Subject: A running robot for road races and research

Hello,

We run a university team that enters robots in long road races, and other laboratories now ask us for machines. We need a two-legged, human-shaped running robot with 19 driven axes. We expect to sell 100 a year.

It should run at 3 m/s on level tarmac, for 1.2 hours on a charge at a mean draw of 600 W. Each arm must carry 1 kg at the hand, held straight out; the hands need not grip. Two people have to lift the robot, so ready to race it may weigh 60 kg at most. It must stand under 2 m tall and pass a 650 mm opening with its arms hanging. Expect dust, road spray and a light shower.

Some equipment is fixed. Our battery packs give 57.6 V and 432 Wh, weigh 2.7 kg and measure 178 wide, 250 high and 46 mm deep. An 8 mm step runs along the top and bottom edges, 25.8 mm from the back. We must be able to change packs at the roadside without tools. The robot also carries two computers (117 x 112 x 37 mm), a 360 degree lidar (65 x 65 x 60 mm), a depth camera (90 x 25 x 25 mm) and a satellite receiver (92 x 70 x 58 mm on a 118 x 76 mm foot). The receiver's two 86 mm antennas must sit at least 300 mm apart, centre to centre.

A radio stop must cut power to every motor. We test with the robot hanging from a gantry.

We aim at a build cost of 40,000 euros each, with no more than 50,000 euros of tooling in all.

Our maker machines, cuts gears, works sheet metal, welds, prints and assembles. It has regular suppliers for castings, forgings, mouldings, heat treatment, coatings and circuit boards.

Regards,
The race team

## Design

**What a running step asks**

I size for the full 60 kg and a landing of 2.5 times body weight: 2.5 × 60 × 9.81 = 1,470 N on one foot.

- Knee bent 60°, thigh and shin 400 mm each: the lever is 400 × sin 30° = 200 mm, so 294 N m.
- Hip roll, with the leg 120 mm outside its axis: 1,470 × 0.12 = 176 N m.
- Twist in the leg: about 110 N m (estimate, to be tested).
- Shoulder, arm straight out: 1 kg at 0.63 m gives 6.2 N m. The arm's own 2.3 kg (estimate) at about 0.3 m adds 6.8, so 13 N m.

**Where the 19 axes and their drives go**

1. *Axes.* Each leg has hip yaw, roll and pitch, knee and ankle pitch. Each arm has four axes, and the waist has one. An ankle roll axis would add a drive at the foot, where it costs most to swing, so the hips balance the robot sideways.

2. *Knee drive at the hip.* A 1.9 kg drive at the knee adds 1.9 × 0.4² = 0.30 kg m², or 15 N m at the hip for a swing of 50 rad/s². I put it in line with the hip pitch drive and work the knee through a crank and link inside the thigh. The ankle drive sits 105 mm below the knee and works a rod to the foot, just behind the ankle.

3. *Hip roll drive behind the hip.* Its length then lies fore and aft and adds nothing to the width.

**One drive layout in three sizes**

4. *Gearing.* A single planetary stage of 16:1 with a 66-tooth ring would need a sun of 4.4 teeth. Two stages in series need two carriers. Stepped planets give the ratio with one carrier: the sun drives a large wheel, and a 12-tooth pinion on the same shaft rolls in the fixed ring.

5. *Torque and speed*, from bought frameless motors:

| Joint | Needs, N m | Motor peak × ratio | Allowed peak, N m | Speed, rad/s |
|---|---|---|---|---|
| Knee | 294 | 16.7 × 23 = 384 | 360 | 14 |
| Hips, waist | 176 | 16.7 × 16.1 = 269 | 220 | 23 |
| Shoulder pitch, roll | 13 | 4.1 × 20 = 82 | 75 | 9 |
| Ankle | see check | 82 | 59 | 9 |
| Shoulder yaw, elbow | 4 | 1.2 × 16.1 = 19 | 18 | 20 |

A knee swing of 80° in 0.2 s peaks at about 11 rad/s. Hip and knee share the large housing, ring gear, pinion and motor; only the sun, wheels, driver board and a few small pieces differ. That serves the cost aim.

6. *Bearing and structure.* One crossed roller bearing, 70 x 86 x 8 mm, carries each large output. It takes tilt as well as thrust, so the hips have no second support: the tilt is about 1,470 × 0.109 = 160 N m at the hip pitch and 1,470 × 0.126 = 185 N m at the hip yaw, to be checked against the bearing's rating. Housings are 7075 aluminium. Gears are 16MnCr5, case-hardened, except the small drives' pinions (100Cr6) and wheels (42CrMo4).

**Getting 360 N m down the thigh**

7. *Knee linkage.* Crank and shin lever are both 35 mm, so the link carries 360 / 0.035 = 10.3 kN in mid travel. At -15° its lever shrinks to 13.1 mm and the force rises to 27.5 kN. The 42CrMo4 crank is therefore a fork, with a 15 mm pin in double shear: 27,500 / (2 × 177 mm²) = 78 MPa, and 27,500 × 15 / (8 × 331 mm³) = 156 MPa in bending. A journal on the fork runs in a bush in the outer thigh half.

8. *A thigh in two halves.* Crank and link must go in from the side, but an open channel is weak in twist. Two milled 7075 halves close into a tube. The rear seam has four M4 screws and four 5 mm dowels; the front has eight sunk M3 screws through a lapped wall.

9. *Stops at the cranks*, half a degree past the range, so a drive that runs into one does not load its link or rod. A push from the ground still does. The ankle drive loads its rod with up to 59 / 0.0169 = 3.5 kN.

**A torso built round the packs**

10. *Two packs.* 600 W × 1.2 h = 720 Wh; two packs hold 864. Both on the back would hang 5.4 kg about 95 mm behind the waist, a steady 5 N m. I put one in front and one behind. Rails with knurled thumb screws lap over their steps. A fall can land on the packs, which would stand 13 mm proud of plain 7 mm rails. So the rails are bumpers too: 26 mm deep, they stand 5 mm proud of pack and bib, with room beside the thumb screws for fingers. A kerb that fits between two rails can still strike a pack, so a bar that comes off by hand must be added across the gap. The rails' walls stand over the packs' steps, so a hard blow on one can also press on a pack's edge.

11. *Frame.* Flat 6061 plates, laser-cut and pocketed, screw to a milled waist box. A folded or cast shell would need tools or welding fixtures for 100 a year.

12. *Body covers, head and arm shells* are printed in PA12. A mould at, say, 10,000 euros adds 100 euros to each robot in the first year, and over a dozen such pieces would break the tooling limit. Only pads, fists, guards and collars get simple two-plate moulds.

**Cables**

13. Five chains carry power and RS-485 from drive to drive, crossing the joints in free loops. The legs' wires run down the waist drive's hollow shaft between two rounded acetal bushes. The radio stop opens the switch that feeds all the drives.

**Making**

- Drive housings, covers, carriers, shields, shafts: turned, then milled or drilled where needed. Bearing seats are cut in one chucking where they must align.
- Gears: turned, then hobbed or broached. Teeth are not ground, so the backlash allows for hardening distortion.
- Pelvis, hip links, thighs, shins, feet: milled 7075. Pocket corners suit the cutters.
- Cranks: milled 42CrMo4 with ground journals. Pins: turned and ground.
- Torso plates: laser-cut, pocketed, tapped in a jig. Pack rails: milled 6061.
- Shells: PA12 powder, with holes to empty closed spaces.
- Felt and rubber seals: laser-cut. Sole pads: pressed rubber.
- Bought: motors, bearings, bushes, magnets, computers, sensors, lifting eyes.

**Assembly and service**

1. Press each carrier set on an anvil, away from the output bearing. Build the drive from its output end: bearing, carrier, lock ring, seal, ring gear, planets, rotor set, stator, board, cover.
2. Fit the waist drive to its box, bolt on the pelvis and thread the legs' wires.
3. Plug in, key and clamp the hip drives in turn. An M4 screw head clocks each one.
4. Build shin, foot and rod, then the ankle drive. Pin the link, enter it in the knee crank and close the thigh.
5. Couple the legs, then raise side plates, deck, head and antennas, bays and arms.
6. Zero the joints while the robot hangs from its eyes.

For service, the face plates unscrew with their bays.

**Check against the brief**

- 19 axes: met; 5 + 5 + 4 + 4 + 1.
- 3 m/s: not shown. A stride's root-mean-square torques are to be worked out against the knee's 90 and the hips' 64 N m rated, then the run tested.
- 1.2 h at 600 W: met on energy, 720 of 864 Wh. The mean draw is to be tested.
- 1 kg per hand: met; 13 N m at the shoulder against 23 rated, about 4 at the elbow against 6.
- 60 kg: the race-ready sum is estimated at 54.4 kg plus 0.4 kg of wire, so the specification carries 55 kg. That is 5 kg under the limit, but not shown until the missing pieces are added and the robot is weighed.
- Under 2 m: met, 1.78 m.
- 650 mm opening: met, 550 mm over the shoulder guards.
- Computers, lidar, camera, receiver: met; all are in the model at the sizes given.
- Antennas 300 mm apart: met, 342 mm. The head shades part of each one's sky; if reception tests suffer, the brackets must grow.
- Packs without tools: met; four thumb screws and a plug each. The race bib is taped to the front pack, so a spare needs its own.
- Dust, spray, shower: not met yet. Drive sockets are sealed, and closed bushes shut the hollow shafts of the eight hip and knee drives, which would let water in beside their encoder tubes. Cowls, open below, cover the fan, the vents in both face plates and the slots in the right flank, and a plug shuts the rear plate's spare cable hole. The cable hole in the deck, the gaps round both packs, the 9 mm grommet round the charger's thinner lead and the waist drive's shaft round the legs' wires are open, and fine dust passes the cowls. The depth camera is not sealed and needs a window. The deck needs a split grommet that closes round four cables once their plugs are through, the gaps rubber lips that let a pack slide and clear the bay's screws, the charger's lead a grommet that grips it, the waist's shaft a soft plug at its foot that lets the wires twist, and the cowls filters sized for the air that the computers need; the closed torso and drives and the computers' cooling are then to be tested.
- Radio stop: met. There are no brakes, so a stopped robot collapses unless it hangs. Each driver board shorts its motor's windings when the supply goes, with a capacitor to hold its transistors on, so that the joints sink against a drag. The robot can still topple, so fall tests must set how far people keep away.
- Gantry: met for hanging still; two eyes rated 75 kg each carry 30 kg each on upright slings. The jerk of a caught fall is to be worked out. They sit 49 mm ahead of the waist axis, so the robot hangs leaning back a little.
- Cost and tooling: not costed; both sums are due before release, against 40,000 and 50,000 euros. Shared drive parts, printed shells and flat plates serve them.

Weak spots, still open:

- The ankle's 59 N m holds a landing only 40 mm ahead of its axis (59 / 1,470), so the gait must not push off from the toe. If it cannot reach 3 m/s that way, the ankle needs a stronger drive.
- With the whole weight on one upright leg, the hip roll carries 71 N m against 64 rated, so that stance cannot last. The gait must set the foot under the body's middle, where it is 589 × 0.0875 = 52 N m.
- The knee link has about 6% in hand against buckling if full folding torque acts at -15°. So the knee's driver must cap the link's push, in firmware not yet written, at a third of its buckling load: 27.5 × 1.06 / 3 = 9.7 kN, or 127 N m at that angle. The drag of shorted windings and a shin that swings on into the stop escape the driver, so both are to be tested against that load.
- Knee pinion teeth carry 305 N per mm of width at peak; their bending and pitting life is to be calculated, then tested.
- Hips and arms have no hard stops; they need lugs like the waist's.
- The outside cable loops can snag, and want guards.

Open points; all three hold up the release, as do the weak spots, the costing, the weighing, the stride's torques, the check of the output bearings and the jerk of a caught fall:

- the bar between the pack rails, then the fall tests, with the drag of shorted windings and what the pack bumpers, the packs' steps under them and the plates behind them stand
- the tests of the knee link against its capped load
- the grommets for the deck and the charger's lead, the packs' lips, the plug in the waist's shaft, the camera's window and the cowls' filters, which are not yet in the model; then the tests of the closed torso and drives against water and dust, and of the computers' cooling

design.py (build123d, millimetres) builds the pieces and their assembly, and ends with product, the parts list, where each made piece names the folder of its shop programs. Its other words: bodies: what moves as one, the first standing still; joins: how the copies of a body hold; joints: a tree, each at 0 in the pose drawn; loops: pins that close a linkage; couples: gears, screws, belts and cables; order: each copy with the way it comes from, and how far; show: about six seconds of the product at work; yearly: how many are made in a year; spec: the ratings, loads, sizes and flows of such a product; drives: what moves each axis; tools: tool points with their payload; balances: it walks, flies, swims or balances; harnesses: wires and cables with their ends, holds and runs, cut to length; tolerances: datums, sizes and fits that matter, by piece. Part 1 of 4:

FILE: design.py
import math
from dataclasses import dataclass
from functools import cache

from build123d import *


# Every link has its own frame: X forward, Y to the robot's left, Z up, the origin on its joint.
X, Y, Z = Vector(1, 0, 0), Vector(0, 1, 0), Vector(0, 0, 1)
LEFT, RIGHT = 1, -1
SIDE = {LEFT: "left", RIGHT: "right"}

# ---- Skeleton
HIP_OUT, HIP_DOWN, HIP_AHEAD, LEG_OUT = 87.5, 174, 39.5, 120
THIGH, SHIN = 400, 400
SHOULDER, SHOULDER_RISE = (-4.5, 155, 430), 25
ARM_AHEAD, ARM_OUT, ARM_DROP = 9, 66, 22  # roll axis from the shoulder point, along the raised pitch axis
YAW_DOWN, ELBOW_AHEAD, ELBOW_DOWN = 134, 18.5, 198
FIST_AHEAD, FOREARM_DROP = 272, 15
PELVIS_HEIGHT, PELVIS_TURN, PELVIS_ROLL, PELVIS_LEAN = 931.2, 1, -2, -2

AXES = {
    "waist": ((-135, 135), 6, 6),
    "hip yaw": ((-25, 25), 16, -13),
    "hip roll": ((-25, 25), 2, 10),
    "hip pitch": ((-180, 145), 3, -5),
    "knee": ((-15, 117), 86, 55),
    "ankle": ((-50, 30), 3, -40),
    "shoulder pitch": ((-164, 164), 38, 35),
    "shoulder roll": ((-19, 178), 26, -28),
    "shoulder yaw": ((-74, 255), -7, 0),
    "elbow": ((-72, 150), -31, -13),
}

VOLTS = 57.6  # 16 cells in series, 67.2 V when full

# ---- Fits, on the diameter, and screws (ISO 4762, ISO 10642, ISO 7380)
SLIP, DOWEL_SLIP, BOND, PRESS, LEAD_IN = 0.04, 0.03, 0.06, 0.03, 0.4
EDGE_BREAK = 0.3  # cut edges that a hand meets are chamfered so on the machine, or the piece is tumbled; they are drawn sharp
RETAIN = 0.03  # thin bearing rings would go out of round if pressed: they are clamped endwise, and sit in retaining compound
PITCH = {2: 0.4, 3: 0.5, 4: 0.7, 5: 0.8, 6: 1.0}
CLEARANCE = {2: 2.4, 3: 3.4, 4: 4.5, 5: 5.5, 6: 6.6}
CAP_HEAD = {2: 3.8, 3: 5.5, 4: 7, 5: 8.5, 6: 10}
COUNTERBORE = {2: 4.4, 3: 6.2, 4: 7.6, 5: 9.2, 6: 11}
KEY = {2: 1.5, 3: 2.5, 4: 3, 5: 4, 6: 5}
LOW_KEY = {3: 2, 4: 2.5, 5: 3, 6: 4}
INSERT_LENGTH = {3: 6, 4: 8, 6: 10}

# ---- Drives: Z runs from the output face to the rear cover, the sockets face +X. Insides
PROUD, LIP, SPIGOT, END_PLAY = 1, 3, 2.5, 0.3
PINION_TEETH, FIRST_STAGE_TEETH, PRESSURE_ANGLE, SHIFT, RUN_OUT = 12, 90, 25, 0.2, 10
BOARD, COVER_WALL, COVER_FLANGE = 1.6, 1.2, 2.5
PLANETS, POSTS, OUTPUT_BOLTS = (0, 120, 240), (60, 180, 300), range(30, 360, 60)
COVER_SCREWS, BOARD_SCREWS, SLEEVE_SCREWS = (45, 135, 225, 315), (75, 285), (60, 180, 300)
DOWEL_ANGLE, FACE_GRIP, PLATE_DOWELS = 180, 2.8, (86, 206, 326)
FACE_DOWELS, FACE_DOWEL_R, FELT = (0, 180), 49, 1.5
LOCK_PITCH, LOCK_FACE, LOCK_SLOT = 0.5, 0.2, (4, 0.7)
KEY_SEATS, KEY_HOLE, KEY_SUNK = (90, 180, 270), 7.1, 2  # the head of an M4 screw, half in a large housing and half in its clamp, is the key
POLE_RING, RING_MAGNET, DISC_MAGNET = 1, (20, 5), (6, 1.5)  # thickness on the rotor; diameter and height on the output
GUIDE, MOUTH = (13, 15, 2.7), 1.3  # seat, collar and depth of the bush in a large cover; how much narrower than the tube its mouth is
BRIDGE_X, GAP_PAD = (-24.5, -32, -24.5), (10, 21, 1)  # a large board's three pairs of transistors, and the pad over each
SOCKET_Y, PEG_IN, PEG_PITCH = 8.6, 4.7, 4.7  # Micro-Fit 43650 sockets
PEGS = {"Micro-Fit": (PEG_IN, PEG_PITCH, 3), "Nano-Fit": (3.27, 7.5, 1.7)}  # from the board's edge, pitch, diameter
PLUGS = {"XT60": (15.6, 8.3), "JST GH": (4, 4.3), "Micro-Fit": (13, 5.2), "Nano-Fit": (11.2, 5)}  # width, and height above the board
SOCKETS = {"Hip": (("XT60", 9), ("XT60", -9), ("JST GH", 21.5), ("JST GH", -21.5)), "Knee": (("XT60", 9), ("Micro-Fit", -9), ("JST GH", -21.5)),
           "Medium": (("Micro-Fit", SOCKET_Y), ("Micro-Fit", -SOCKET_Y)), "Small": (("Nano-Fit", 6.3), ("Nano-Fit", -6.3))}  # J1 onward: kind and y
SOCKET_SEAL, SEAL_GAP = 1.5, 0.3
HOOD_X, HOOD_RISE, HOOD_LAP, HOOD_SCREW = 10.5, 5.3, 2, (34, 30.5)
COMB, COMB_R, TONGUE, TONGUE_WIDTH = 0.91, (49.4, 55), 6, {"XT60": 7, "JST GH": 3}


@dataclass(frozen=True)
class Frame:
    """One size of joint drive. Bearings are bore, outside, width."""

    name: str
    d: float
    length: float
    roller: tuple
    lock_d: float
    lip_bore: float
    needle: tuple
    hexagon: float
    front_bearing: tuple
    rear_bearing: tuple
    module: float
    ring_teeth: int
    pinion_room: float
    sun_module: float
    wheel_face: float
    sun_seat: float
    gap: float
    web: float
    iron: float
    winding: float
    air_gap_d: float
    rotor_bore: float
    pole_ring: tuple
    pole_pairs: int
    tube: float
    pilot: float
    bolt: int
    bolt_r: float
    dowel: int
    plate_screw: int
    plate_r: float
    mount: int
    socket_x: float
    window: float
    phase_pitch: float

    bore = property(lambda f: f.d - 7)
    lock_thread = property(lambda f: f.roller[0] - 0.5)
    ring_d = property(lambda f: f.roller[1] + 1)
    orbit = property(lambda f: f.module * (f.ring_teeth - PINION_TEETH) / 2)
    mount_r = property(lambda f: (f.d + f.ring_d) / 4)
    cover_r = property(lambda f: f.d / 2 - 1.95)
    board_r = property(lambda f: f.d / 2 - 7)
    terminal_r = property(lambda f: f.board_r - 3)
    post_r = property(lambda f: f.module * (f.ring_teeth / 2 - 1.5))
    recess = property(lambda f: round(f.orbit))
    roller_end = property(lambda f: LIP + f.roller[2])
    flange_end = property(lambda f: f.roller_end + 1)
    plate_z = property(lambda f: f.flange_end + f.pinion_room)
    pin_z = property(lambda f: f.flange_end + f.pinion_room / 2)
    plate_end = property(lambda f: f.plate_z + f.needle[2])
    wheel_z = property(lambda f: f.plate_end + f.gap)
    shield_z = property(lambda f: f.wheel_z + f.wheel_face + 2 * f.gap)
    iron_z = property(lambda f: f.shield_z + f.web + f.gap + f.winding)
    iron_end = property(lambda f: f.iron_z + f.iron)
    disc_z = property(lambda f: f.iron_end - 2.5)
    front_z = property(lambda f: f.shield_z + 1)
    rear_z = property(lambda f: f.disc_z - 0.5 - f.rear_bearing[2])
    board_z = property(lambda f: f.iron_end + f.winding + 3 * f.gap)
    housing_end = property(lambda f: f.board_z - 2)
    sill = property(lambda f: f.housing_end + COVER_FLANGE)
    shelf = property(lambda f: f.sill - 1.1)
    phases = property(lambda f: (180 - f.phase_pitch, 180, 180 + f.phase_pitch))


LARGE = Frame("Large", d=107, length=74, roller=(70, 86, 8), lock_d=76, lip_bore=79, needle=(8, 12, 8), hexagon=6.8, front_bearing=(15, 24, 5), rear_bearing=(17, 26, 5),
              module=1, ring_teeth=66, pinion_room=12, sun_module=0.6, wheel_face=5.5, sun_seat=12, gap=0.3, web=1.5, iron=22, winding=2.5,
              air_gap_d=80, rotor_bore=70, pole_ring=(56, 66), pole_pairs=14, tube=10, pilot=30, bolt=6, bolt_r=27, dowel=5,
              plate_screw=4, plate_r=25, mount=5, socket_x=30, window=53, phase_pitch=30)
MEDIUM = Frame("Medium", d=80, length=61, roller=(50, 66, 8), lock_d=56, lip_bore=59, needle=(6, 10, 6), hexagon=5, front_bearing=(10, 15, 4), rear_bearing=(12, 18, 4),
               module=0.8, ring_teeth=57, pinion_room=8, sun_module=0.4, wheel_face=4, sun_seat=6, gap=0.5, web=1.5, iron=13, winding=2,
               air_gap_d=56, rotor_bore=48, pole_ring=(38, 46), pole_pairs=10, tube=3, pilot=20, bolt=4, bolt_r=18, dowel=3,
               plate_screw=3, plate_r=18, mount=3, socket_x=26, window=38, phase_pitch=24)
SMALL = Frame("Small", d=64, length=53, roller=(40, 51, 5), lock_d=43.5, lip_bore=46.5, needle=(3, 6.5, 6), hexagon=2.5, front_bearing=(10, 15, 4), rear_bearing=(12, 18, 4),
              module=0.5, ring_teeth=66, pinion_room=7, sun_module=0.3, wheel_face=3.5, sun_seat=6, gap=0.5, web=1.5, iron=9, winding=2,
              air_gap_d=40, rotor_bore=33, pole_ring=(25, 32), pole_pairs=7, tube=3, pilot=16, bolt=3, bolt_r=12.5, dowel=3,
              plate_screw=2, plate_r=10.5, mount=3, socket_x=21, window=29, phase_pitch=26)


@dataclass(frozen=True)
class Gearing:
    """A frame with its first gear stage: a sun and three planet wheels."""

    name: str
    frame: Frame
    sun_teeth: int
    shift: float
    tube: float

    wheel_teeth = property(lambda g: FIRST_STAGE_TEETH - g.sun_teeth)
    ratio = property(lambda g: 1 + g.frame.ring_teeth / PINION_TEETH * g.wheel_teeth / g.sun_teeth)


HIP_GEARS = Gearing("Hip", LARGE, 24, 0.5, 10)  # 16.1 : 1
KNEE_GEARS = Gearing("Knee", LARGE, 18, 0.3, 6)  # 23 : 1
MEDIUM_GEARS = Gearing("Medium", MEDIUM, 18, 0.3, 3)  # 20 : 1
SMALL_GEARS = Gearing("Small", SMALL, 24, 0.3, 3)  # 16.1 : 1

# ---- Pelvis and hips
WAIST_FACE, YAW_FACE, ROLL_FACE, PITCH_FACE, KNEE_FACE = 12, -74, -31, 18, -16  # output faces, along each axis
BAND_R, BAND_WIDTH, NECK, SLIT = 58, 31, 38, 2
LUG_END, LUG_TOP, LUG_WEB, CLAMP_X, CLAMP_PITCH = 59, 50, (27, 44), 53, 22
PELVIS_TOP, PELVIS_BOTTOM, PELVIS_DEPTH, PELVIS_HUB, PELVIS_BAND_R = -32, -70, 68, 66, 60
PELVIS_COLUMN, COLUMN_X, PELVIS_RIB, PELVIS_WALL, PELVIS_WAY = (78, 67), -3, 20, 4, 22
CAP_LUG, CAP_SCREW_X, PELVIS_GRIP = 12, 62, 14
BUMPER_SCREW_Y = 40
STOP_R, STOP_WIDTH, STOP_TOP, STOP_SWING = 36.5, 10, 8.5, 138
# y, then back and front in x, bottom and top in z
BUMPER = [(0, 50, 88, -90, -4), (30, 50, 88, -90, -4), (58, 50, 87, -89, -5), (72, 51, 86, -86, -12), (86, 54, 84, -79, -25), (98, 60, 79, -69, -37)]
YAW_RING_X, YAW_PLATE, CRADLE_PLATE, CRADLE_WIDTH = -54, 14, 7, 64
COUPLING_PLATE, COUPLING_R, COUPLING_BAND, COUPLING_END = 6, 56, 36, 75
COUPLING_LUG, COUPLING_WEB, COUPLING_SCREW_R, COUPLING_SEAT_R = (65, 9), 38, 59, 4.3

# ---- Legs: outlines are x, z and a corner radius; width lines are y, z and a radius
KNEE_CRANK, KNEE_MID, LINK_WIDTH, LINK_DEPTH, LINK_EYE = 35, 53, 15, 14, 13
LINK_BELLY, LINK_NECK, LINK_TAPER = 18, 60, 40
CRANK_DISC, CRANK_CHEEK, CRANK_LOBE, CRANK_RELIEF, CRANK_POST, POST_FLAT = 8, 7, 12.5, 3, 32, 5.5
OVERRUN, KNEE_LEDGE = 0.5, 5  # degrees from the end of the knee's or ankle's range to its stop; height of the knee's stops
KNEE_BUTTRESS = [(17, -30), (17, -54, 6), (-7, -80, 8.2), (-7, -90), (-17, -90), (-17, -30)]  # backs the stop of the folded knee
THIGH_DRUM, THIGH_ROOM, THIGH_FLANGE, THIGH_SEAM, THIGH_WALL, THIGH_EDGE = 56, 48.6, 3.6, 5, 3, 3
THIGH_IN, THIGH_OUT, HIP_CROWN, FORK_IN, FORK_OUT = KNEE_FACE - PROUD, 22, 30, 21, 32
THIGH_FRONT, FRONT_WALL_X = 47, 44.5
THIGH_OUTLINE = [(THIGH_FRONT, 0), (THIGH_FRONT, -428, 36), (-24, -428, 26), (-24, -350, 150), (-14, -280, 200), (-16, -130, 200), (-34, -30)]
THIGH_HOLLOW = [(-16, -10), (30, 0), (FRONT_WALL_X, -12, 10), (FRONT_WALL_X, -390), (-11, -390)]
LAP_Y, LAP_Z, LAP_CORNER, LAP_GAP = 17.5, (-45, -275), 1.7, 0.2  # the inner half's front wall rises past the link, and laps a rib in the outer half
LAP_RIB_X, LAP_RIB_Y = 38.5, LINK_WIDTH / 2 + 1
LAP_RIB = [(FRONT_WALL_X, LAP_Z[0] + 8, 12), (LAP_RIB_X, LAP_Z[0] - 2, 6), (LAP_RIB_X, LAP_Z[1] + 2, 6), (FRONT_WALL_X, LAP_Z[1] - 8, 12)]
LAP_SCREW_Y, LAP_SCREW_Z = 13, range(LAP_Z[0] - 10, LAP_Z[1], -30)  # flush in the front face
SWELL_POCKETS = ((-284, 18.5, 22), (-312, 24, 25), (-332, 27.5, 28))  # inside the swell over the knee: z of the top, depth in the inner and the outer half
FORK_HOLLOW = [(60, -374), (43, -374), (43, -346, 8), (-40, -346), (-40, -440), (60, -440)]
KNEE_SWELL = (-265, -335)
THIGH_SCREWS = [(-13, -85), (-8, -160), (-8, -235), (-8, -310)]
THIGH_DOWELS = [(x, z - 9) for x, z in THIGH_SCREWS]  # carry the rear seam's shear; their holes are reamed through the closed halves
DRUM_SCREWS, DRUM_DOWEL, DRUM_SCREW_R = (30, 105, 150, 210), 75, 52.3
THIGH_TIES, TIE_X, TIE_SLOT = (-112, -172, -232), 34, (4.2, 5, 11)  # slot's sides, and the pitch of a pair
TIE_MOUNT, SADDLE = (12, 4), (14, 9, 6, 2)  # a saddle's length, width, height and floor
KNEE_BUSH, ANKLE_BUSH, LINK_BUSH, ROD_BUSH, CRANK_BUSH = (15, 17, 12), (12, 14, 9), (15, 17, 15), (10, 12, 8), (20, 23, 10)
KNEE_FLANGE, FOOT_FLANGE, FOOT_RECESS = 23, 20, 0.7
PINS = {"Crank pin": (LINK_BUSH[0], 28), "Shin pin": (LINK_BUSH[0], 38), "Foot pin": (ROD_BUSH[0], 28)}
PIN_WASHER, WIDE_WASHER, PIN_FLOAT = (6.4, 18, 1.6), (4.3, 12, 1), 0.2
SHIN_HALF, SHIN_WAIST, SHIN_FORK, SHIN_EDGE = 19.9, 17.6, 15, 1.5
SHIN_FLOOR, SHIN_BORE, SHIN_BORE_X, SHIN_BORE_TOP, FORK_DEPTH = -12, 22, 1.5, -172, 38
SHIN_OUTLINE = [(36, 54, 14), (32, -60, 200), (32, -132, 100), (15, -215, 300), (17, -416, 16), (-27, -416, 22), (-30, -260, 300), (-46, -130), (-22, -70), (-21, 14, 22)]
ANKLE_DRIVE, ANKLE_FACE, ANKLE_BOSS, ANKLE_FLANGE = (-15, -105), -4, 46, 5
ANKLE_CRANK, ANKLE_MID, ANKLE_DISC, PIN_ROOT, ANKLE_TURN = 23, -10, 5, 1.6, 30
ANKLE_LOBE, ANKLE_ROOM = ROD_BUSH[0] / 2 + 2.5, ANKLE_CRANK + 8
ROD_WIDTH, ROD_DEPTH, ROD_EYE, ROD_JOGGLE = 8, 10, 9.5, 6.6
ANKLE_CAP_D, ANKLE_CAP_HEIGHT, ANKLE_CAP_SCREWS, ANKLE_CAP_R = 74, 24, (72, 288), 46
SINK_D, SINK_LENGTH, SINK_FINS = 100, 24, 6
FOOT_HALF, HEEL, TOE, SOLE = 14.5, -100, 172, -46
FOOT_OUTLINE = [(HEEL, SOLE, 2), (HEEL, -31, 6), (-31, 13, 12), (9, 13, 14), (42, -19, 40), (TOE, -30, 4), (TOE, SOLE)]
PAD_D, PAD_BORE, PAD_AXIS, HEEL_PAD, TOE_PAD, TOE_RING = 38, 17, -43, 62, 52, 14
PAD_MOUTH, PAD_SCREW_IN, PAD_GRIP, PAD_WELL = 5, 14, 5, 12.6

# ---- Torso
TORSO_HALF, TORSO_FRONT, TORSO_BOTTOM, TORSO_TOP = 109, 75, 66, 458
SIDE_PLATE, FACE_PLATE, BULKHEAD = 6.35, 4.76, 3.04
INNER_X, INNER_Y, DECK_Z = TORSO_FRONT - FACE_PLATE, TORSO_HALF - SIDE_PLATE, TORSO_TOP - SIDE_PLATE
WAIST_BOX, WAIST_BOX_Z, WAIST_BOX_TOP, WAIST_BOSS_Z, LEDGE_SCREW_Z = (132, 196), 8, 80, 3, 73
FRAME_SCREW_Z, FACE_SCREW_Y, SIDE_SCREW_X = (110, 215, 320, 425), (-70, 70), (-56, 56)
PACK, PACK_Z, BAY_BACK, PACK_LEDGE = (46, 178, 250), 225, INNER_X - 23, 8  # depth, width, height
CUSHION, CUSHION_Z, PACK_BACK = (170, 20, 3), 108, BAY_BACK + 2  # foam, squeezed by a third, holds a pack against its rails
BAY_POSTS = (190, 170)
RAIL, RAIL_LAP, RAIL_HOLES, THUMB_SCREW, CLINCH_HOLE = (7, 196, 22), 7.5, 150, 16, 5.4
RAIL_DEPTH, RAIL_WALL = 26, 5  # the rails stand proud of the packs, as bumpers
EYE_AT, EYE_SHANK = (49, 91), 13
SIDE_POCKETS, POCKET_DEPTH = [(0, 122, 116, 72), (18, 192, 80, 56), (28, 324, 60, 76), (-47, 238, 22, 104)], 4  # x, z and the sides, on the inner face
FACE_POCKETS, FACE_POCKET_DEPTH, DECK_POCKETS = [(0, 406, 186, 78)], 2.7, [(-33, 0, 56, 120), (38, -18, 46, 84)]
CHEST_VENT, CHEST_VENT_SLOT = (73, 424), (6, 14, 10)  # y and z; a slot's sides and pitch
CHEST_BOX, CHEST_BOX_Y, CHEST_BOX_Z = (12, 70, 36), -28, 418
BIB, BIB_Z = (0.5, 216, 212), 236
COMPUTER, COMPUTER_Z, COMPUTER_HOLES = (37, 117, 112), (165, 290), (95, 90)
POWER_BOARD, POWER_BOARD_Z, POWER_HOLES, STANDOFF = (150, 100), 175, (140, 90), 5
ARM_SOCKET_X, COMPUTER_SOCKET_X, FUSES = 32.5, 17.5, [(-47, 24), (54.5, 24), (-54.5, -26), (-29.5, -26), (-4.5, -26), (37.5, -26)]
IMU, IMU_Z, IMU_HOLES = (14, 40, 36), 280, 30
FAN, FAN_Z, FAN_HOLES = (60, 15), 255, 50
COWL, COWL_WALL = (41, 54, 20), 1.6
CHEST_COWL, TAPE_WALL = (46, 30, 12), 3.5
GROMMET, GROMMET_AT = (9, 13, 15.6), (-15, 338)  # bore, hole, rim
ARM_CABLE = 3.8
SERVICE_PLUG, SERVICE_AT, SERVICE_HOLES, SERVICE_ENTRY = (36, 20, 62), (-40, 172), 19, (-28, 305)
SWITCH_AT = (31, 270)

# ---- Neck, head and antennas
HOOP_X, HOOP_D = (56, -48), 14
HOOP = [(-70, 464), (-70, 505), (-52, 540), (52, 540), (70, 505), (70, 464)]
HOOP_FOOT, HOOP_SCREW_IN, NECK_DECK = 6, 16, 548
NAV_BOX, NAV_BOX_X, NAV_HOLES, NAV_FOOT = (70, 92, 58), 30, (50, 70), (76, 118, 5)
DECK_HOLE = (-25, 0, 26, 44)
CHIN_X, CHIN_D, CHIN_SCREWS, JAW, JAW_HEIGHT = 60, 70, [(40, -12), (40, 12)], 19, 13
FACE_RING, FACE_RING_D = [(73, 57, 672), (79, 58.5, 637), (91, 53, 595), (105, 36, 558), (113, 14, 542)], 15
CHIN = [(0, 98, 122, 538, 567), (20, 96, 118, 542, 568), (37, 98, 108, 560, 570)]  # y, then back and front in x, bottom and top in z
HEAD_AT, HEAD_TILT, HEAD_FULLNESS = (53, 0, 664), 9, 2.5
HEAD_LENGTH, HEAD_WIDTH, HEAD_RISE, BROW, HEAD_WALL = 164, 134, 76, 22, 2.5
LIDAR, LIDAR_X, LIDAR_TOP, LIDAR_HOLES, BROW_SLOT = (65, 65, 60), -10, 48, (48, 36), (5.5, 52)
CAMERA, CAMERA_X, CAMERA_Z, CAMERA_DIP, CAMERA_HOLES = (25, 90, 25), 50, 18, 55, 45
LIDAR_THREAD, CAMERA_THREAD = 5, 3.8
BRIDGE_END, CAMERA_LIP = LIDAR_X + 29, 0.6  # the roof over the lidar ends square, and the lip of the camera's window is rounded
CROWN_SCREWS, TEMPLE = [(-10, -52), (-10, 52), (-66, 0)], (22.5, 58)
ANTENNA_Y, ANTENNA_Z, ANTENNA_D, ANTENNA_RIM, ANTENNA_HEIGHT, ANTENNA_HOLES = 171, 543, 68, 86, 25, 26
LATTICE_IN, LATTICE_FOOT, LATTICE_OUT, LATTICE_DEPTH, LATTICE_BAR = 80, 109, 132, 56, 4
LATTICE_SCREWS = [(-13, 95), (13, 95)]

# ---- Arms
SHOULDER_FACE, MOUNT_FLANGE, MOUNT_D, MOUNT_ROOT, MOUNT_NOSE, MOUNT_FLUTES = -6, 6, 88, (92, 90), 22, 18
ARM_FACE, BRACKET_PLATE, BRACKET_R, BRACKET_NECK = 14, 6, 43, 54
ARM_D, ARM_FLAT, ARM_CUT = 70, 20, 52
GUARD_D, GUARD_X, COLLAR_D, COLLAR_Z = 102, (-38, -13), 98, (-140, -103)
HUB_D, HUB_LENGTH, HUB_WALL, HUB_FLOOR, HUB_LAP = 60, 62, 2.5, 5, 18
ELBOW_D, ELBOW_FACE, ELBOW_BACK, FOREARM_PLATE = 71, 25, -31, 8
# z, then back and front in x, right and left in y
UPPER_ARM = [(-HUB_LENGTH, -30, 30, -30, 30), (-90, -28, 28, -28, 28), (-120, -27, 26, -28, 26), (-150, -24, 24, -29, 24), (-175, -20, 23, -29, 23), (-198, -14, 22, -28, 22)]
# x, then right and left in y, bottom and top in z
FOREARM = [(8, -22, 31, -34, -4), (40, -29, 31, -41, 2), (80, -28, 29, -41, 8), (130, -25, 25, -39, 9), (190, -23, 23, -38, 8), (246, -21, 21, -36, 6)]
ARM_ENTRY_Z = -92
SHELL_WALL, FIST_D, FIST_HOLES, FIST_HOLE_D, FIST_HOLE_R = 3.5, 66, 8, 8.5, 22


# ======== Sketches and features that many pieces share

UP, DOWN = (Align.CENTER, Align.CENTER, Align.MIN), (Align.CENTER, Align.CENTER, Align.MAX)
CUT, KEEP = Mode.SUBTRACT, Mode.INTERSECT
FLIP = Rot(180, 0, 0)


def at(origin, z=Z, x=None):
    """A place with its Z, and if given its X, along these directions."""
    return Plane(origin=origin, x_dir=x, z_dir=z).location


def polar(r, angle):
    return r * math.cos(math.radians(angle)), r * math.sin(math.radians(angle))


def circle_of(r, angles, z=0):
    return [Rot(0, 0, angle) * Pos(r, 0, z) for angle in angles]


def radial(r, angles, z):
    """Places on a cylinder, each with its Z pointing outward."""
    return [place * Rot(0, 90, 0) for place in circle_of(r, angles, z)]


def corners(u, v):
    return [(a * u / 2, b * v / 2) for a in (-1, 1) for b in (-1, 1)]


def on(base, places, lift=0):
    return [base * place * Pos(0, 0, lift) for place in places]


def side_view(y=0):
    """Sketch plane with x and z; extrusions from it run toward -Y."""
    return Plane.XZ.offset(-y)


def outline(points, plane=Plane.XY):
    """A polygon; a third number rounds that corner."""
    with BuildSketch(plane) as sketch:
        with BuildLine():
            Polyline(*[p[:2] for p in points], close=True)
        make_face()
        for u, v, r in (p for p in points if len(p) == 3):
            fillet(sketch.vertices().sort_by_distance((u, v, 0))[0], r)
    return sketch.sketch


def slab(u, v, r=0, plane=Plane.XY, centre=(0, 0)):
    with BuildSketch(plane) as sketch:
        with Locations(centre):
            RectangleRounded(u, v, r) if r else Rectangle(u, v)
    return sketch.sketch


def hexagon(across, z):
    with BuildSketch(Plane.XY.offset(z)) as sketch:
        RegularPolygon(across / 2, 6, major_radius=False)
    return sketch.sketch


def half_section(points):
    """Half the section of a round piece, from diameters and heights; a third number chamfers that corner."""
    flat, path = [Vector(p[0] / 2, p[1]) for p in points], []
    for k, p in enumerate(points):
        near = (flat[k - 1], flat[(k + 1) % len(flat)])
        path += [flat[k] + (q - flat[k]).normalized() * p[2] for q in near] if len(p) == 3 else [flat[k]]
    return outline([(p.X, p.Y) for p in path], Plane.XZ)


def oval(plane, u0, u1, v0, v1, fullness=2.0):
    """A superellipse between these bounds: fullness 2 is an ellipse, 4 nearly square."""
    swell = lambda c: math.copysign(abs(c) ** (2 / fullness), c)
    rim = [polar(1, angle) for angle in range(190, 550, 20)]
    with BuildSketch(plane) as sketch:
        with BuildLine():
            Spline(*[((u0 + u1 + (u1 - u0) * swell(c)) / 2, (v0 + v1 + (v1 - v0) * swell(s)) / 2) for c, s in rim], periodic=True)
        make_face()
    return sketch.sketch


def backlash(module):
    """Taken off every tooth; it also covers what the quench distorts, as the teeth are not ground"""
    return round(max(0.06 * module, 0.04), 3)


def tooth_flank(module, teeth, shift, inner=False):
    """Radius and half angle from root to tip of an involute tooth, or of the gap in a ring gear."""
    pressure, pitch_r = math.radians(PRESSURE_ANGLE), module * teeth / 2
    base, involute = pitch_r * math.cos(pressure), lambda a: math.tan(a) - a
    root, tip = (pitch_r + module * (shift + k) for k in ((-0.8, 1.25) if inner else (-1.25, 1)))
    thickness = module * (math.pi / 2 + 2 * shift * math.tan(pressure)) + backlash(module) * (1 if inner else -1)
    start = max(root, base)
    radii = [root] * (start - root > 0.02) + [start, start + 0.45 * (tip - start), tip]
    return [(r, math.degrees(thickness / 2 / pitch_r + involute(pressure) - involute(math.acos(min(base / r, 1))))) for r in radii]


def gear(module, teeth, shift, z=0, inner=False):
    flank, step, edges = tooth_flank(module, teeth, shift, inner), 360 / teeth, []
    for k in range(teeth):
        rising, falling = ([(*polar(r, k * step + way * half), z) for r, half in flank] for way in (-1, 1))
        for points in (rising, falling):
            edges += [Edge.make_three_point_arc(*points[-3:])] + [Edge.make_line(*points[:2])] * (len(points) > 3)
        edges += [Edge.make_line(rising[-1], falling[-1]), Edge.make_line(falling[0], (*polar(flank[0][0], (k + 1) * step - flank[0][1]), z))]
    return Face(Wire(edges))


def drill(places, d, depth):
    """Holes from each place down its Z."""
    with Locations(*places):
        Cylinder(d / 2, depth, align=DOWN, mode=CUT)


def boss(places, d, height):
    with Locations(*places):
        Cylinder(d / 2, height, align=UP)


def tap(places, d, depth):
    """Blind threads, with the tap drill three pitches deeper."""
    drill(places, d, depth)
    drill(places, d - PITCH[d], depth + 3 * PITCH[d])


def screw_holes(places, d, grip, counterbore=0, sunk=False, under=0):
    """Clearance holes from each place up its Z to the head's seat, and the room for the head."""
    drill(on(Pos(), places, grip), CLEARANCE[d], grip + under)
    if counterbore:
        drill(on(Pos(), places, grip + counterbore), COUNTERBORE[d], counterbore)
    if sunk:
        with Locations(*on(Pos(), places, grip + 0.5)):
            Cone(d / 2, 1.12 * d + 0.5, 0.62 * d + 0.5, align=DOWN, mode=CUT)


def insert_holes(places, d):
    drill(places, d + 1, INSERT_LENGTH[d] + 2)


def cup_seat(bearing):
    """The reamed bore for a drawn cup, as tight as light alloy needs."""
    return round(bearing[1] - PRESS, 2)


def output_bolts(f):
    return [place * FLIP for place in circle_of(f.bolt_r, OUTPUT_BOLTS)]


def mount_bolts(f):
    return [place * FLIP for place in circle_of(f.mount_r, OUTPUT_BOLTS, PROUD)]


def face_dowels():
    """Beside a large drive's mounting screws, for the knee's torque."""
    return circle_of(FACE_DOWEL_R, FACE_DOWELS, PROUD)


def key_seat(drive, angle):
    """On the skin of the large drive at that place."""
    return on(drive, radial(LARGE.d / 2, [angle], LARGE.pin_z))


def key_hole(drive, angle):
    drill(on(Pos(), key_seat(drive, angle), 8), KEY_HOLE, 9)


def output_seat(f, drive, grip, counterbore=0, sunk=False, play=SLIP, well=None):
    """Spigot, dowel hole and bolt circle by which a link sits on the output of the drive at that place; a well is a wider counterbore."""
    boss([drive], f.pilot - play, SPIGOT)
    drill(on(drive, circle_of(f.bolt_r, [DOWEL_ANGLE])), f.dowel + max(play, 0.1), f.dowel + 0.5)
    screw_holes(on(drive, output_bolts(f)), f.bolt, grip, counterbore, sunk)
    if well:
        drill(on(drive, output_bolts(f), grip + well[1]), *well)


def handed(left_piece, side):
    with BuildPart() as piece:
        add(left_piece)
        if side == RIGHT:
            mirror(about=Plane.XZ, mode=Mode.REPLACE)
    return piece.part


# ======== Standard parts


def make_ring(bore, outside, width, edge=0):
    """Needle bearings, seals, washers, magnets, tubes and dowels."""
    with BuildPart() as ring:
        Cylinder(outside / 2, width, align=UP)
        if bore:
            Hole(bore / 2)
        if edge:
            chamfer(ring.edges().filter_by(GeomType.CIRCLE), edge)
    return ring.part


def make_soft_pad(size):
    with BuildPart() as pad:
        Box(*size, align=UP)
    return pad.part


def make_bush(size, flange=0):
    """Wrapped, and tight in an H7 bore of its nominal size; a flange is 1 thick, at the top."""
    bore, outside, width = size
    with BuildPart() as bush:
        boss([Pos()], outside + SLIP, width)
        if flange:
            boss([Pos(0, 0, width - 1)], flange, 1)
        Hole((bore + SLIP) / 2)
    return bush.part


def make_race(bearing, inner):
    bore, outside, width = bearing
    middle = (bore + outside) / 2 if bore >= 40 else bore + 0.32 * (outside - bore)
    return make_ring(bore, middle, width, 0.2) if inner else make_ring(middle + 0.04, outside, width, 0.2)


def make_screw(kind, d, length):
    head = {"Cap": [(d, 0), (CAP_HEAD[d], 0), (CAP_HEAD[d], d, d / 12), (0, d)],
            "Sunk": [(d, -0.62 * d), (2.24 * d, 0), (0, 0)],
            "Button": [(d, 0), (1.9 * d, 0), (1.9 * d, 0.08 * d), (1.5 * d, 0.36 * d), (0.85 * d, 0.55 * d), (0, 0.55 * d)]}[kind]
    with BuildPart() as screw:
        revolve(half_section([(0, -length), (d, -length, 0.12 * d), *head]), Axis.Z)
        with BuildSketch(Plane.XY.offset(head[-1][1])):
            RegularPolygon((KEY if kind == "Cap" else LOW_KEY)[d] / 2, 6, major_radius=False)
        extrude(amount=-0.45 * d, mode=CUT)
    return screw.part


def make_tie_mount():
    width, height = TIE_MOUNT
    with BuildPart() as mount:
        extrude(slab(width, width, 1), 1.2)
        extrude(slab(7, 4), height)
        extrude(slab(3.4, 4, plane=Plane.XY.offset(1.2)), 1.6, mode=CUT)
    return mount.part


def make_saddle():
    """The bundle lies along X, over the screw's head; the tie passes under the two bridges."""
    length, width, height, floor = SADDLE
    with BuildPart() as saddle:
        extrude(slab(width, length, 1.5), height)
        extrude(slab(4, length, plane=Plane.XY.offset(floor + 1.2)), 1.6, mode=CUT)
        screw_holes([Pos()], 3, floor, counterbore=height)
    return saddle.part


def make_nut(d, across, height):
    with BuildPart() as nut:
        extrude(hexagon(across, 0), height)
        revolve(half_section([(d, 0), (across + 2, 0, 0.8), (across + 2, height, 0.8), (d, height)]), Axis.Z, mode=KEEP)
    return nut.part


def make_clinch_nut():
    with BuildPart() as nut:
        revolve(half_section([(4, -0.9), (CLINCH_HOLE, -0.9), (CLINCH_HOLE, 0), (7.9, 0), (7.9, 2), (4, 2)]), Axis.Z)
    return nut.part


def make_thumb_screw():
    """DIN 464 M4; the knurl is left plain"""
    with BuildPart() as screw:
        revolve(half_section([(0, -THUMB_SCREW), (4, -THUMB_SCREW, 0.5), (4, 0), (8, 0), (8, 6), (16, 6, 0.4), (16, 9.5, 0.4), (0, 9.5)]), Axis.Z)
    return screw.part


def make_lifting_eye():
    """DIN 580 M6, its ring in XZ."""
    with BuildPart() as eye:
        revolve(half_section([(0, -EYE_SHANK), (6, -EYE_SHANK, 0.7), (6, 0), (20, 0), (20, 3), (12, 6), (0, 6)]), Axis.Z)
        with Locations(at((0, 0, 18.5), Y)):
            Torus(14, 4)
    return eye.part


def make_insert(d):
    with BuildPart() as insert:
        Cylinder((d + 1) / 2, INSERT_LENGTH[d], align=DOWN)
        Hole(d / 2)
    return insert.part


# ======== Joint drives


def housing_grooves(f):
    """Where the cooling grooves over the stator begin."""
    return [f.housing_end - 11 - 4.5 * k for k in range(3)] if f is not SMALL else []


def make_housing(f):
    lip_bore, seat, wheel_room = f.lip_bore, f.roller[1] + RETAIN, f.bore - 1
    grooves = [p for z in reversed(housing_grooves(f)) for p in ((f.d, z), (f.d - 1.6, z), (f.d - 1.6, z + 2), (f.d, z + 2))]
    with BuildPart() as housing:
        revolve(half_section([(lip_bore, PROUD), (f.d, PROUD, 0.8), *grooves, (f.d, f.housing_end, 0.6), (f.bore, f.housing_end, 0.3),
                              (f.bore, f.shield_z), (wheel_room, f.shield_z), (wheel_room, f.plate_z), (f.ring_d, f.plate_z, LEAD_IN),
                              (f.ring_d, f.roller_end - 0.5), (seat, f.roller_end - 1), (seat, LIP), (lip_bore, LIP)]), Axis.Z)
        tap(circle_of(f.cover_r, COVER_SCREWS, f.housing_end), 2, 5.5 if f is LARGE else 4.5)
        wall = (f.d - f.ring_d) / 2
        drill(radial(f.d / 2, PLANETS, f.pin_z), f.dowel - 0.02, wall + 1)
        if f is SMALL:
            drill(radial(f.d / 2, SLEEVE_SCREWS, f.pin_z), f.mount, wall + 1)
        else:
            tap(mount_bolts(f), f.mount, 2 * f.mount + 1)
        if f is LARGE:
            drill([place * FLIP for place in face_dowels()], f.dowel - 0.02, f.dowel + 1)
            drill(radial(f.d / 2, KEY_SEATS, f.pin_z), KEY_HOLE, KEY_SUNK)
            drill(radial(f.d / 2, KEY_SEATS, f.pin_z), 4, wall + 1)
    return housing.part


def make_ring_gear(f):
    """Pinned in the housing; its front rim holds the crossed roller bearing against the lip."""
    outside, rim, start, end = f.ring_d - BOND, f.roller[1] - 5, f.flange_end + END_PLAY, f.plate_z - END_PLAY
    with BuildPart() as ring:
        revolve(half_section([(0, start), (rim, start), (rim, f.roller_end), (outside, f.roller_end, LEAD_IN), (outside, end, LEAD_IN), (0, end)]), Axis.Z)
        fillet(ring.edges().filter_by(GeomType.CIRCLE).sort_by_distance((rim / 2, 0, start))[0], 0.5)
        extrude(gear(f.module, f.ring_teeth, SHIFT, inner=True), f.plate_z, dir=Z, mode=CUT)
        drill(radial(f.ring_d / 2, PLANETS, f.pin_z), f.dowel + 0.1, ring_pin(f) - (f.d - f.ring_d) / 2 + 1)
        if f is LARGE:
            drill(circle_of(40, [angle for angle in range(0, 360, 10) if angle not in PLANETS], end), 4.2, end - start - 2.4)  # for lightness
    return ring.part


def ring_pin(f):
    return 16 if f is LARGE else 10


def plate_screws(f):
    return circle_of(f.plate_r, POSTS, f.plate_z)


def plate_dowels(f):
    """They keep the planets upright, and pass the plate's two thirds of the torque to the posts."""
    return circle_of(f.plate_r, PLATE_DOWELS, f.plate_z)


def post_seat(f):
    """How deep those dowels stand in the posts, clear of the output's threads."""
    return min(f.dowel, 4)


def tube_seat(f):
    """Reamed: the thin tubes are bonded in, the solid spindles pressed."""
    return f.tube + (RETAIN if f is LARGE else -PRESS)


def make_lock_ring(f):
    """Clamps the output bearing's inner ring against the carrier's collar. The felt runs on it; the slots take a face spanner."""
    width, depth = LOCK_SLOT
    with BuildPart() as ring:
        revolve(half_section([(f.lock_thread, LOCK_FACE), (f.lock_d, LOCK_FACE, 0.3), (f.lock_d, LIP), (f.lock_thread, LIP)]), Axis.Z)
        for size in ((f.d, width), (width, f.d)):
            extrude(slab(*size), LOCK_FACE + depth, mode=CUT)
    return ring.part


def make_carrier(f):
    """The output flange, with three posts between the planet pinions and a thread for the lock ring."""
    hub, collar, floor, run_out = f.roller[0] - RETAIN, f.roller[0] + 4, f.flange_end - 1, LIP + 2.5 * LOCK_PITCH
    with BuildPart() as carrier:
        revolve(half_section([(f.pilot, 0, LEAD_IN), (f.lock_thread, 0, 0.3), (f.lock_thread, run_out), (hub, run_out + LEAD_IN), (hub, f.roller_end), (collar, f.roller_end),
                              (collar, f.flange_end), (2 * f.post_r, f.flange_end), (2 * f.post_r, f.plate_z), (f.recess, f.plate_z, LEAD_IN), (f.recess, floor),
                              (tube_seat(f), floor), (tube_seat(f), SPIGOT + 0.5), (f.pilot, SPIGOT + 0.5)]), Axis.Z)
        with BuildSketch(Plane.XY.offset(f.flange_end)):
            with PolarLocations(f.orbit + 5, len(PLANETS)):
                SlotCenterToCenter(10, round(2 * f.module * (PINION_TEETH + 2 + 2 * SHIFT) + 3.2) / 2)
        extrude(amount=f.pinion_room, mode=CUT)
        drill(circle_of(f.orbit, PLANETS, f.flange_end), cup_seat(f.needle), f.needle[2] + 0.8)
        tap(output_bolts(f), f.bolt, 2 * f.bolt + 0.5)
        tap(plate_screws(f), f.plate_screw, 2 * f.plate_screw + 1.5)
        drill(plate_dowels(f), f.dowel - 0.02, post_seat(f) + 0.5)
        drill([place * FLIP for place in circle_of(f.bolt_r, [DOWEL_ANGLE])], f.dowel - 0.02, f.dowel + 1)
    return carrier.part


def plate_grip(f):
    return f.needle[2] - f.plate_screw - 0.2


def make_carrier_plate(f):
    outside, hole = 2 * f.orbit + f.needle[1] + 5, f.recess - 4
    with BuildPart() as plate:
        revolve(half_section([(hole, f.plate_z - 1.5), (f.recess - SLIP, f.plate_z - 1.5, LEAD_IN), (f.recess - SLIP, f.plate_z),
                              (outside, f.plate_z), (outside, f.plate_end, LEAD_IN), (hole, f.plate_end)]), Axis.Z)
        drill(circle_of(f.orbit, PLANETS, f.plate_end), cup_seat(f.needle), f.needle[2])
        drill(on(Pos(), plate_dowels(f), f.needle[2]), f.dowel + DOWEL_SLIP, f.needle[2])
        screw_holes(plate_screws(f), f.plate_screw, plate_grip(f), counterbore=f.plate_screw + 1)
    return plate.part


def make_pinion(f):
    """The small step of a planet, cut on its shaft. The wheel is pressed on a hexagon, up to its shoulder; in all six places their teeth are in time."""
    journal, start = f.needle[0] - 0.01, f.flange_end - f.needle[2]
    with BuildPart() as pinion:
        revolve(half_section([(0, start), (journal, start, 0.3), (journal, f.wheel_z), (0, f.wheel_z)]), Axis.Z)
        extrude(gear(f.module, PINION_TEETH, SHIFT, f.flange_end + END_PLAY), f.pinion_room - 2 * END_PLAY, dir=Z)
        extrude(hexagon(f.hexagon, f.wheel_z), f.wheel_face)
        end = f.wheel_z + f.wheel_face
        revolve(half_section([(f.hexagon - 0.4, end), (f.hexagon + 1.6, end - 1), (f.hexagon + 1.6, end)]), Axis.Z, mode=CUT)
    return pinion.part


def make_wheel(g):
    f = g.frame
    root = f.sun_module * (g.wheel_teeth / 2 - 1.25 - g.shift)
    with BuildPart() as wheel:
        extrude(gear(f.sun_module, g.wheel_teeth, -g.shift, f.wheel_z), f.wheel_face, dir=Z)
        extrude(hexagon(f.hexagon - PRESS, f.wheel_z), f.wheel_face, mode=CUT)
        if f is LARGE:
            drill(circle_of(round(0.62 * root), range(0, 360, 60), f.shield_z), 8.5, f.shield_z)
    return wheel.part


def sun_neck(g):
    """Where the seat stands above the teeth's roots, a neck lets the hob run out."""
    root = g.frame.sun_module * (g.sun_teeth - 2.5 + 2 * g.shift)
    return math.floor(2 * root) / 2 if root < g.frame.sun_seat else None


def make_sun(g):
    f, neck, bore = g.frame, sun_neck(g), g.tube + 0.5
    teeth_end, end = f.wheel_z + f.wheel_face, f.disc_z
    shank = [(neck, teeth_end), (neck, teeth_end + RUN_OUT), (f.sun_seat, teeth_end + RUN_OUT)] if neck else [(f.sun_seat, teeth_end)]
    with BuildPart() as sun:
        extrude(gear(f.sun_module, g.sun_teeth, g.shift, f.wheel_z), f.wheel_face, dir=Z)
        drill([Pos(0, 0, teeth_end)], bore, f.wheel_face)
        revolve(half_section([(bore, teeth_end), *shank, (f.sun_seat, end, 0.3), (bore, end)]), Axis.Z)
    return sun.part


def make_shield(f):
    """Wall between gears and motor; its hub holds both rotor bearings and its rim sets the stator's depth."""
    front, rear, hub_end = f.front_bearing[1] + RETAIN, f.rear_bearing[1] + RETAIN, f.disc_z - 0.5
    lip, hub = f.front_bearing[1] - 2, f.rear_bearing[1] + 5
    with BuildPart() as shield:
        revolve(half_section([(lip, f.shield_z), (f.bore - BOND, f.shield_z), (f.bore - BOND, f.iron_z), (f.bore - 3, f.iron_z), (f.bore - 3, f.shield_z + f.web),
                              (hub, f.shield_z + f.web), (hub, hub_end), (rear, hub_end, 0.3), (rear, f.rear_z), (front, f.rear_z, 0.3),
                              (front, f.front_z), (lip, f.front_z)]), Axis.Z)
    return shield.part


def make_rotor_shaft(f):
    front, rear, bore = f.front_bearing[0] - RETAIN, f.rear_bearing[0] - RETAIN, f.sun_seat - (0.05 if f is LARGE else PRESS)
    step, collar = f.front_z + f.front_bearing[2] + 0.3, f.rear_bearing[0] + 1.6
    with BuildPart() as shaft:
        revolve(half_section([(bore, f.front_z, 0.3), (front, f.front_z, 0.3), (front, step), (rear, step, 0.3), (rear, f.disc_z - 0.5), (collar, f.disc_z - 0.5),
                              (collar, f.disc_z), (f.rotor_bore - BOND, f.disc_z), (f.rotor_bore - BOND, f.iron_end, 0.3), (bore, f.iron_end)]), Axis.Z)
        if f is not SMALL:
            r, hole = (20, 12.5) if f is LARGE else (13.5, 8)
            drill(circle_of(r, range(0, 360, 45), f.iron_end), hole, 2.5)
    return shaft.part


def make_stator(f):
    """Frameless and potted, with three phase pins and two threaded bosses for the driver board."""
    winding_d, end = f.d - 13, f.iron_end + f.winding
    with BuildPart() as stator:
        revolve(half_section([(f.air_gap_d + 1, f.iron_z - f.winding), (winding_d, f.iron_z - f.winding, 1), (winding_d, f.iron_z), (f.bore - BOND, f.iron_z),
                              (f.bore - BOND, f.iron_end), (winding_d, f.iron_end), (winding_d, end), (f.air_gap_d + 1, end), (f.air_gap_d + 1, f.iron_end),
                              (f.air_gap_d + 0.4, f.iron_end), (f.air_gap_d + 0.4, f.iron_z), (f.air_gap_d + 1, f.iron_z)]), Axis.Z)
        boss(circle_of(f.terminal_r, BOARD_SCREWS, end), 3.8, f.board_z - end)
        drill(circle_of(f.terminal_r, BOARD_SCREWS, f.board_z), 2, 5.5)
        boss(circle_of(f.terminal_r, f.phases, end), phase_pin(f), f.board_z + BOARD + 1 - end)
    return stator.part


def phase_pin(f):
    return 2.5 if f is LARGE else 1.0


def make_driver_board(g):
    f = g.frame
    with BuildPart() as board:
        Cylinder(f.board_r, BOARD, align=UP)
        split(bisect_by=Plane.YZ.offset(f.socket_x), keep=Keep.BOTTOM)
        drill(circle_of(f.terminal_r, BOARD_SCREWS, BOARD), 2.2, BOARD)
        drill(circle_of(f.terminal_r, f.phases, BOARD), phase_pin(f) + 0.3, BOARD)
        if f is LARGE:
            Hole(RING_MAGNET[0] / 2 + 0.5)
        for (inward, pitch, d), y in ((PEGS[kind], y) for kind, y in SOCKETS[g.name] if kind in PEGS):
            drill([Pos(f.socket_x - inward, y + way * pitch / 2, BOARD) for way in (1, -1)], d, BOARD)
    return board.part


HOOD_SCREWS = [Pos(HOOD_SCREW[0], way * HOOD_SCREW[1], LARGE.length) for way in (1, -1)]


def make_cover(f):
    """Closed but for the sockets' opening, which a rubber seal shuts; the plugs lie on a shelf, where a finger reaches their latches."""
    dome, room, shelf, front = f.d - 8.5, f.d - 12, f.shelf, f.socket_x + SEAL_GAP
    with BuildPart() as cover:
        revolve(half_section([(0, shelf), (room, shelf), (room, f.housing_end - 1), (f.bore - SLIP, f.housing_end - 1, 0.3), (f.bore - SLIP, f.housing_end),
                              (f.d - 0.2, f.housing_end), (f.d - 0.2, f.sill, 0.3), (dome, f.sill), (dome, f.length, 1.2), (0, f.length)]), Axis.Z)
        with BuildSketch(Plane.XY.offset(shelf)) as pocket:
            Circle(room / 2)
            split(bisect_by=Plane.YZ.offset(front + 0.2), keep=Keep.BOTTOM)
            fillet([v for v in pocket.vertices() if v.X > 0], 3.5)
            if f is LARGE:
                Circle(GUIDE[1] / 2 + 0.5, mode=CUT)
        extrude(amount=f.length - COVER_WALL - shelf, mode=CUT)
        screw_holes(circle_of(f.cover_r, COVER_SCREWS, f.housing_end), 2, COVER_FLANGE)
        extrude(slab(f.d, f.window, 2.1, Plane.XY.offset(f.sill), ((HOOD_X if f is LARGE else front) + f.d / 2, 0)), f.length, mode=CUT)
        if f is LARGE:
            drill([Pos(0, 0, f.length - GUIDE[2])], GUIDE[1] + 2, f.length)
            Hole(GUIDE[0] / 2)
            drill(HOOD_SCREWS, 2, f.length - shelf)
    return cover.part


def make_socket_hood():
    """Closes a large cover over its tall sockets."""
    back, front = HOOD_X - HOOD_LAP, LARGE.socket_x + SEAL_GAP
    with BuildPart() as hood:
        extrude(slab(front - back, LARGE.window + 2 * HOOD_LAP, 1.5, centre=((front + back) / 2, 0)), HOOD_RISE)
        extrude(slab(12, 2 * HOOD_SCREW[1] + 6, 3, centre=(HOOD_SCREW[0] - 3, 0)), HOOD_LAP)
        extrude(slab(LARGE.d, LARGE.window, centre=(HOOD_X + LARGE.d / 2, 0)), HOOD_RISE - COVER_WALL, mode=CUT)
        screw_holes(on(Pos(), HOOD_SCREWS, -LARGE.length), 2, HOOD_LAP)
    return hood.part


def tongue_root(y):
    return math.sqrt(COMB_R[1] ** 2 - y**2)


def make_tie_comb():
    """Under two of a hip drive's cover screws. Each lead is tied to the tongue behind its plug, so that it cannot pull the plug out."""
    with BuildPart() as comb:
        with BuildSketch():
            Circle(COMB_R[1])
            Circle(COMB_R[0], mode=CUT)
            add(outline([(0, 0), polar(200, -50), polar(200, 50)]), mode=KEEP)
            add(slab(8, LARGE.window - 5, 1, centre=(COMB_R[0] - 5, 0)))
            for kind, y in SOCKETS["Hip"]:
                add(slab(2 * TONGUE, TONGUE_WIDTH[kind], centre=(tongue_root(y), y)))
                add(slab(2, TONGUE_WIDTH[kind] + 3, 0.8, centre=(tongue_root(y) + TONGUE + 0.5, y)))
        extrude(amount=COMB)
        screw_holes(circle_of(LARGE.cover_r, COVER_SCREWS[::3]), 2, COMB)
    return comb.part


def make_socket_seal(f, sockets):
    """Rubber sheet round the plugs, bonded over the cover's opening. Drawn flat: x across, y up from the board's top."""
    low, high = (z - f.board_z - BOARD for z in (f.sill, f.length + HOOD_RISE * (f is LARGE)))
    with BuildPart() as seal:
        extrude(slab(f.window - (0 if f is LARGE else 1.6), high - low, centre=(0, (low + high) / 2)), SOCKET_SEAL)
        for kind, y in sockets:
            extrude(slab(*PLUGS[kind], centre=(y, PLUGS[kind][1] / 2)), SOCKET_SEAL, mode=CUT)
    return seal.part


def make_guide_bush(g, cable_way=False):
    """The encoder tube's rear bearing, closed against water. The waist's is open, and its rounded mouth keeps the wires off the tube's end."""
    (seat, collar, depth), bore = GUIDE, g.tube + 0.1
    mouth = (g.tube - MOUTH) / 2
    end = [(mouth, 2.5, 2), (mouth, 0)] if cable_way else [(0, 2.5), (0, 0)]
    with BuildPart() as bush:
        revolve(outline([(bore / 2, 0), (bore / 2, -depth), (seat / 2 - 0.2, -depth), (seat / 2 + SLIP, 0.6 - depth), (seat / 2 + SLIP, 0), (collar / 2, 0), (collar / 2, 2.5, 1), *end], Plane.XZ), Axis.Z)
    return bush.part


def make_tube(g):
    """Turns with the output and carries its encoder magnet; at the waist it is also the cable way."""
    f = g.frame
    return make_ring(g.tube - 1, g.tube, f.length - END_PLAY - LIP) if f is LARGE else make_ring(0, g.tube, f.iron_end + 0.5 - LIP)


def make_magnet_cup():
    """Centres the disc magnet on a spindle's end; its neck runs in the rotor shaft's bore, and is the spindle's rear bearing."""
    bore, neck, seat = MEDIUM.tube + RETAIN, MEDIUM.sun_seat - 0.15, DISC_MAGNET[0] + 0.1
    with BuildPart() as cup:
        revolve(half_section([(bore, -2), (neck, -2, 0.3), (neck, 0.2), (7.5, 0.2), (7.5, 1.8), (seat, 1.8), (seat, 0.6), (bore, 0.6)]), Axis.Z)
    return cup.part


def make_tube_bush():
    """Seats the knee's thinner tube in the common carrier."""
    return make_ring(KNEE_GEARS.tube + RETAIN, LARGE.tube, LARGE.roller[2], LEAD_IN)

def make_rotor(f):
    return make_ring(f.rotor_bore, f.air_gap_d - 0.6, f.iron)


def make_output_seal(f):
    """Felt that keeps the grease in, squeezed by a quarter of its width by the lock ring."""
    return make_ring(f.lock_d - 1, f.lip_bore - 0.1, FELT)


# ======== Pelvis and hips

WAIST_DRIVE = at((0, 0, WAIST_FACE), Z, Y)
PELVIS_MID = (PELVIS_TOP + PELVIS_BOTTOM) / 2
CAP_SCREWS = [at((x, 0.5, z), Y) for x, z in corners(2 * CAP_SCREW_X, CLAMP_PITCH)]
BUMPER_SCREWS = [at((PELVIS_DEPTH, side * BUMPER_SCREW_Y, PELVIS_MID), X) for side in SIDE]
PELVIS_SADDLE = at((-PELVIS_DEPTH, 0, PELVIS_MID), -X, Z)


def yaw_drive(side):
    return at((0, side * HIP_OUT, YAW_FACE), Z, -X)


def cap_place(side):
    return Pos(0, side * HIP_OUT, PELVIS_MID) * Rot(0, 0, 90 - 90 * side)


def make_pelvis():
    """Saddles for both hip yaw drives, under the column that the waist drive stands on, with the lug of the waist's stop."""
    height = PELVIS_TOP - PELVIS_BOTTOM
    with BuildPart() as pelvis:
        extrude(slab(2 * PELVIS_DEPTH, 2 * HIP_OUT - 1, 2, Plane.XY.offset(PELVIS_BOTTOM)), height)
        drill([Pos(0, side * HIP_OUT, PELVIS_TOP) for side in SIDE], LARGE.d + SLIP, height)
        extrude(slab(*PELVIS_COLUMN, 24, Plane.XY.offset(PELVIS_TOP), (COLUMN_X, 0)), 1 - PELVIS_TOP)
        with BuildSketch() as stop:
            Circle(PELVIS_HUB / 2)
            SlotCenterPoint((-STOP_R / 2, 0), (-STOP_R, 0), STOP_WIDTH)
            fillet([v for v in stop.vertices() if -PELVIS_HUB / 2 < v.X < 0], 4.3)
        extrude(amount=STOP_TOP)
        boss([Pos()], PELVIS_HUB, WAIST_FACE)
        drill([Pos(0, 0, WAIST_FACE - PELVIS_GRIP)], 41, 100)
        with BuildSketch(Plane.XY.offset(PELVIS_BOTTOM)):
            add(slab(2 * (PELVIS_DEPTH - PELVIS_WALL) - 3, 2 * (HIP_OUT - 18), centre=(-1.5, 0)))
            Rectangle(2 * LARGE.bolt_r + 18, 2 * HIP_OUT, mode=CUT)
            with Locations(*[(0, side * HIP_OUT) for side in SIDE]):
                Circle(LARGE.d / 2 + PELVIS_WALL, mode=CUT)
            offset(amount=-6.5)
            offset(amount=6.5)
        extrude(amount=height - PELVIS_WALL, mode=CUT)
        output_seat(LARGE, WAIST_DRIVE, PELVIS_GRIP, counterbore=70)
        drill([Pos(0, 0, WAIST_FACE + SPIGOT)], PELVIS_WAY, 100)  # cable way
        for side in SIDE:
            tap(on(cap_place(side), CAP_SCREWS, -1), 5, 11)
        drill(BUMPER_SCREWS, 4, PELVIS_WALL + 3)
        drill([PELVIS_SADDLE], 3, PELVIS_WALL)
    return pelvis.part


def make_mouth_bush():
    """In the pelvis, under the waist drive's tube: the legs' wires touch only its rounded bore."""
    r, mouth = PELVIS_WAY / 2 + SLIP, (LARGE.tube - MOUTH) / 2
    with BuildPart() as bush:
        revolve(outline([(mouth, 0, 0.5), (r, 0), (r, -7), (r - 0.3, -8), (mouth, -8, 5)], Plane.XZ), Axis.Z)
    return bush.part


def make_pelvis_cap():
    height = PELVIS_TOP - PELVIS_BOTTOM
    with BuildPart() as cap:
        for r, width in ((PELVIS_BAND_R - 3, height), (PELVIS_BAND_R, PELVIS_RIB)):
            with BuildSketch() as plan:
                Circle(r)
                RectangleRounded(2 * PELVIS_DEPTH, 2 * CAP_LUG, 2)
                fillet([v for v in plan.vertices() if abs(abs(v.Y) - CAP_LUG) < 0.01 and abs(v.X) < r], 5)
                Circle((LARGE.d + SLIP) / 2, mode=CUT)
                split(bisect_by=side_view(0.5), keep=Keep.BOTTOM)
            extrude(amount=width / 2, both=True)
        screw_holes(CAP_SCREWS, 5, 6, counterbore=30)
        key_hole(cap_place(LEFT).inverse() * yaw_drive(LEFT), 270)
    return cap.part


def make_bumper():
    """The rounded bar across the front of the pelvis."""
    rows = [(-y, *rest) for y, *rest in BUMPER[:0:-1]] + BUMPER
    with BuildPart() as bumper:
        loft([oval(side_view(y), 2 * x0 - x1, x1, z0, z1, 2.8) for y, x0, x1, z0, z1 in rows])
        loft([oval(side_view(0.96 * y), 2 * x0 - x1 + 3, x1 - 3, z0 + 3, z1 - 3, 2.8) for y, x0, x1, z0, z1 in rows], mode=CUT)
        split(bisect_by=Plane.YZ.offset(40))
        drill([Pos(0, side * HIP_OUT, 10) for side in SIDE], LARGE.d + 4, 120)
        extrude(slab(2 * PELVIS_DEPTH + 0.6, PELVIS_TOP - PELVIS_BOTTOM + 0.8, 0, Plane.XZ, (0, PELVIS_MID)), 120, both=True, mode=CUT)
        boss(BUMPER_SCREWS, 13, 18)
        screw_holes(BUMPER_SCREWS, 4, 6, counterbore=20)
    return bumper.part


CLAMP_SCREWS = [at((CLAMP_X, -NECK, way * CLAMP_PITCH / 2), -Y) for way in (1, -1)]


def clamp_band(reach):
    """A slit band about Z for a large drive, with its neck toward +X."""
    with BuildPart() as band:
        with BuildSketch(Plane.XY.offset(-BAND_WIDTH / 2)) as plan:
            Circle(BAND_R)
            Rectangle(reach, 2 * NECK, align=(Align.MIN, Align.CENTER))
            add(outline([(0, 0), (0, -BAND_R), (LUG_WEB[0], -BAND_R, 15), (LUG_WEB[1], -LUG_TOP, 10), (LUG_END, -LUG_TOP), (LUG_END, 0)]))
            fillet([v for v in plan.vertices() if abs(math.hypot(v.X, v.Y) - BAND_R) < 0.01 and v.X > 1], 10)
            Circle((LARGE.d + SLIP) / 2, mode=CUT)
            with Locations((0, -NECK)):
                Rectangle(reach, SLIT, align=(Align.MIN, Align.MAX), mode=CUT)
        extrude(amount=BAND_WIDTH)
        tap(CLAMP_SCREWS, 5, 9.5)
        screw_holes(CLAMP_SCREWS, 5, LUG_TOP - NECK)
    return band.part
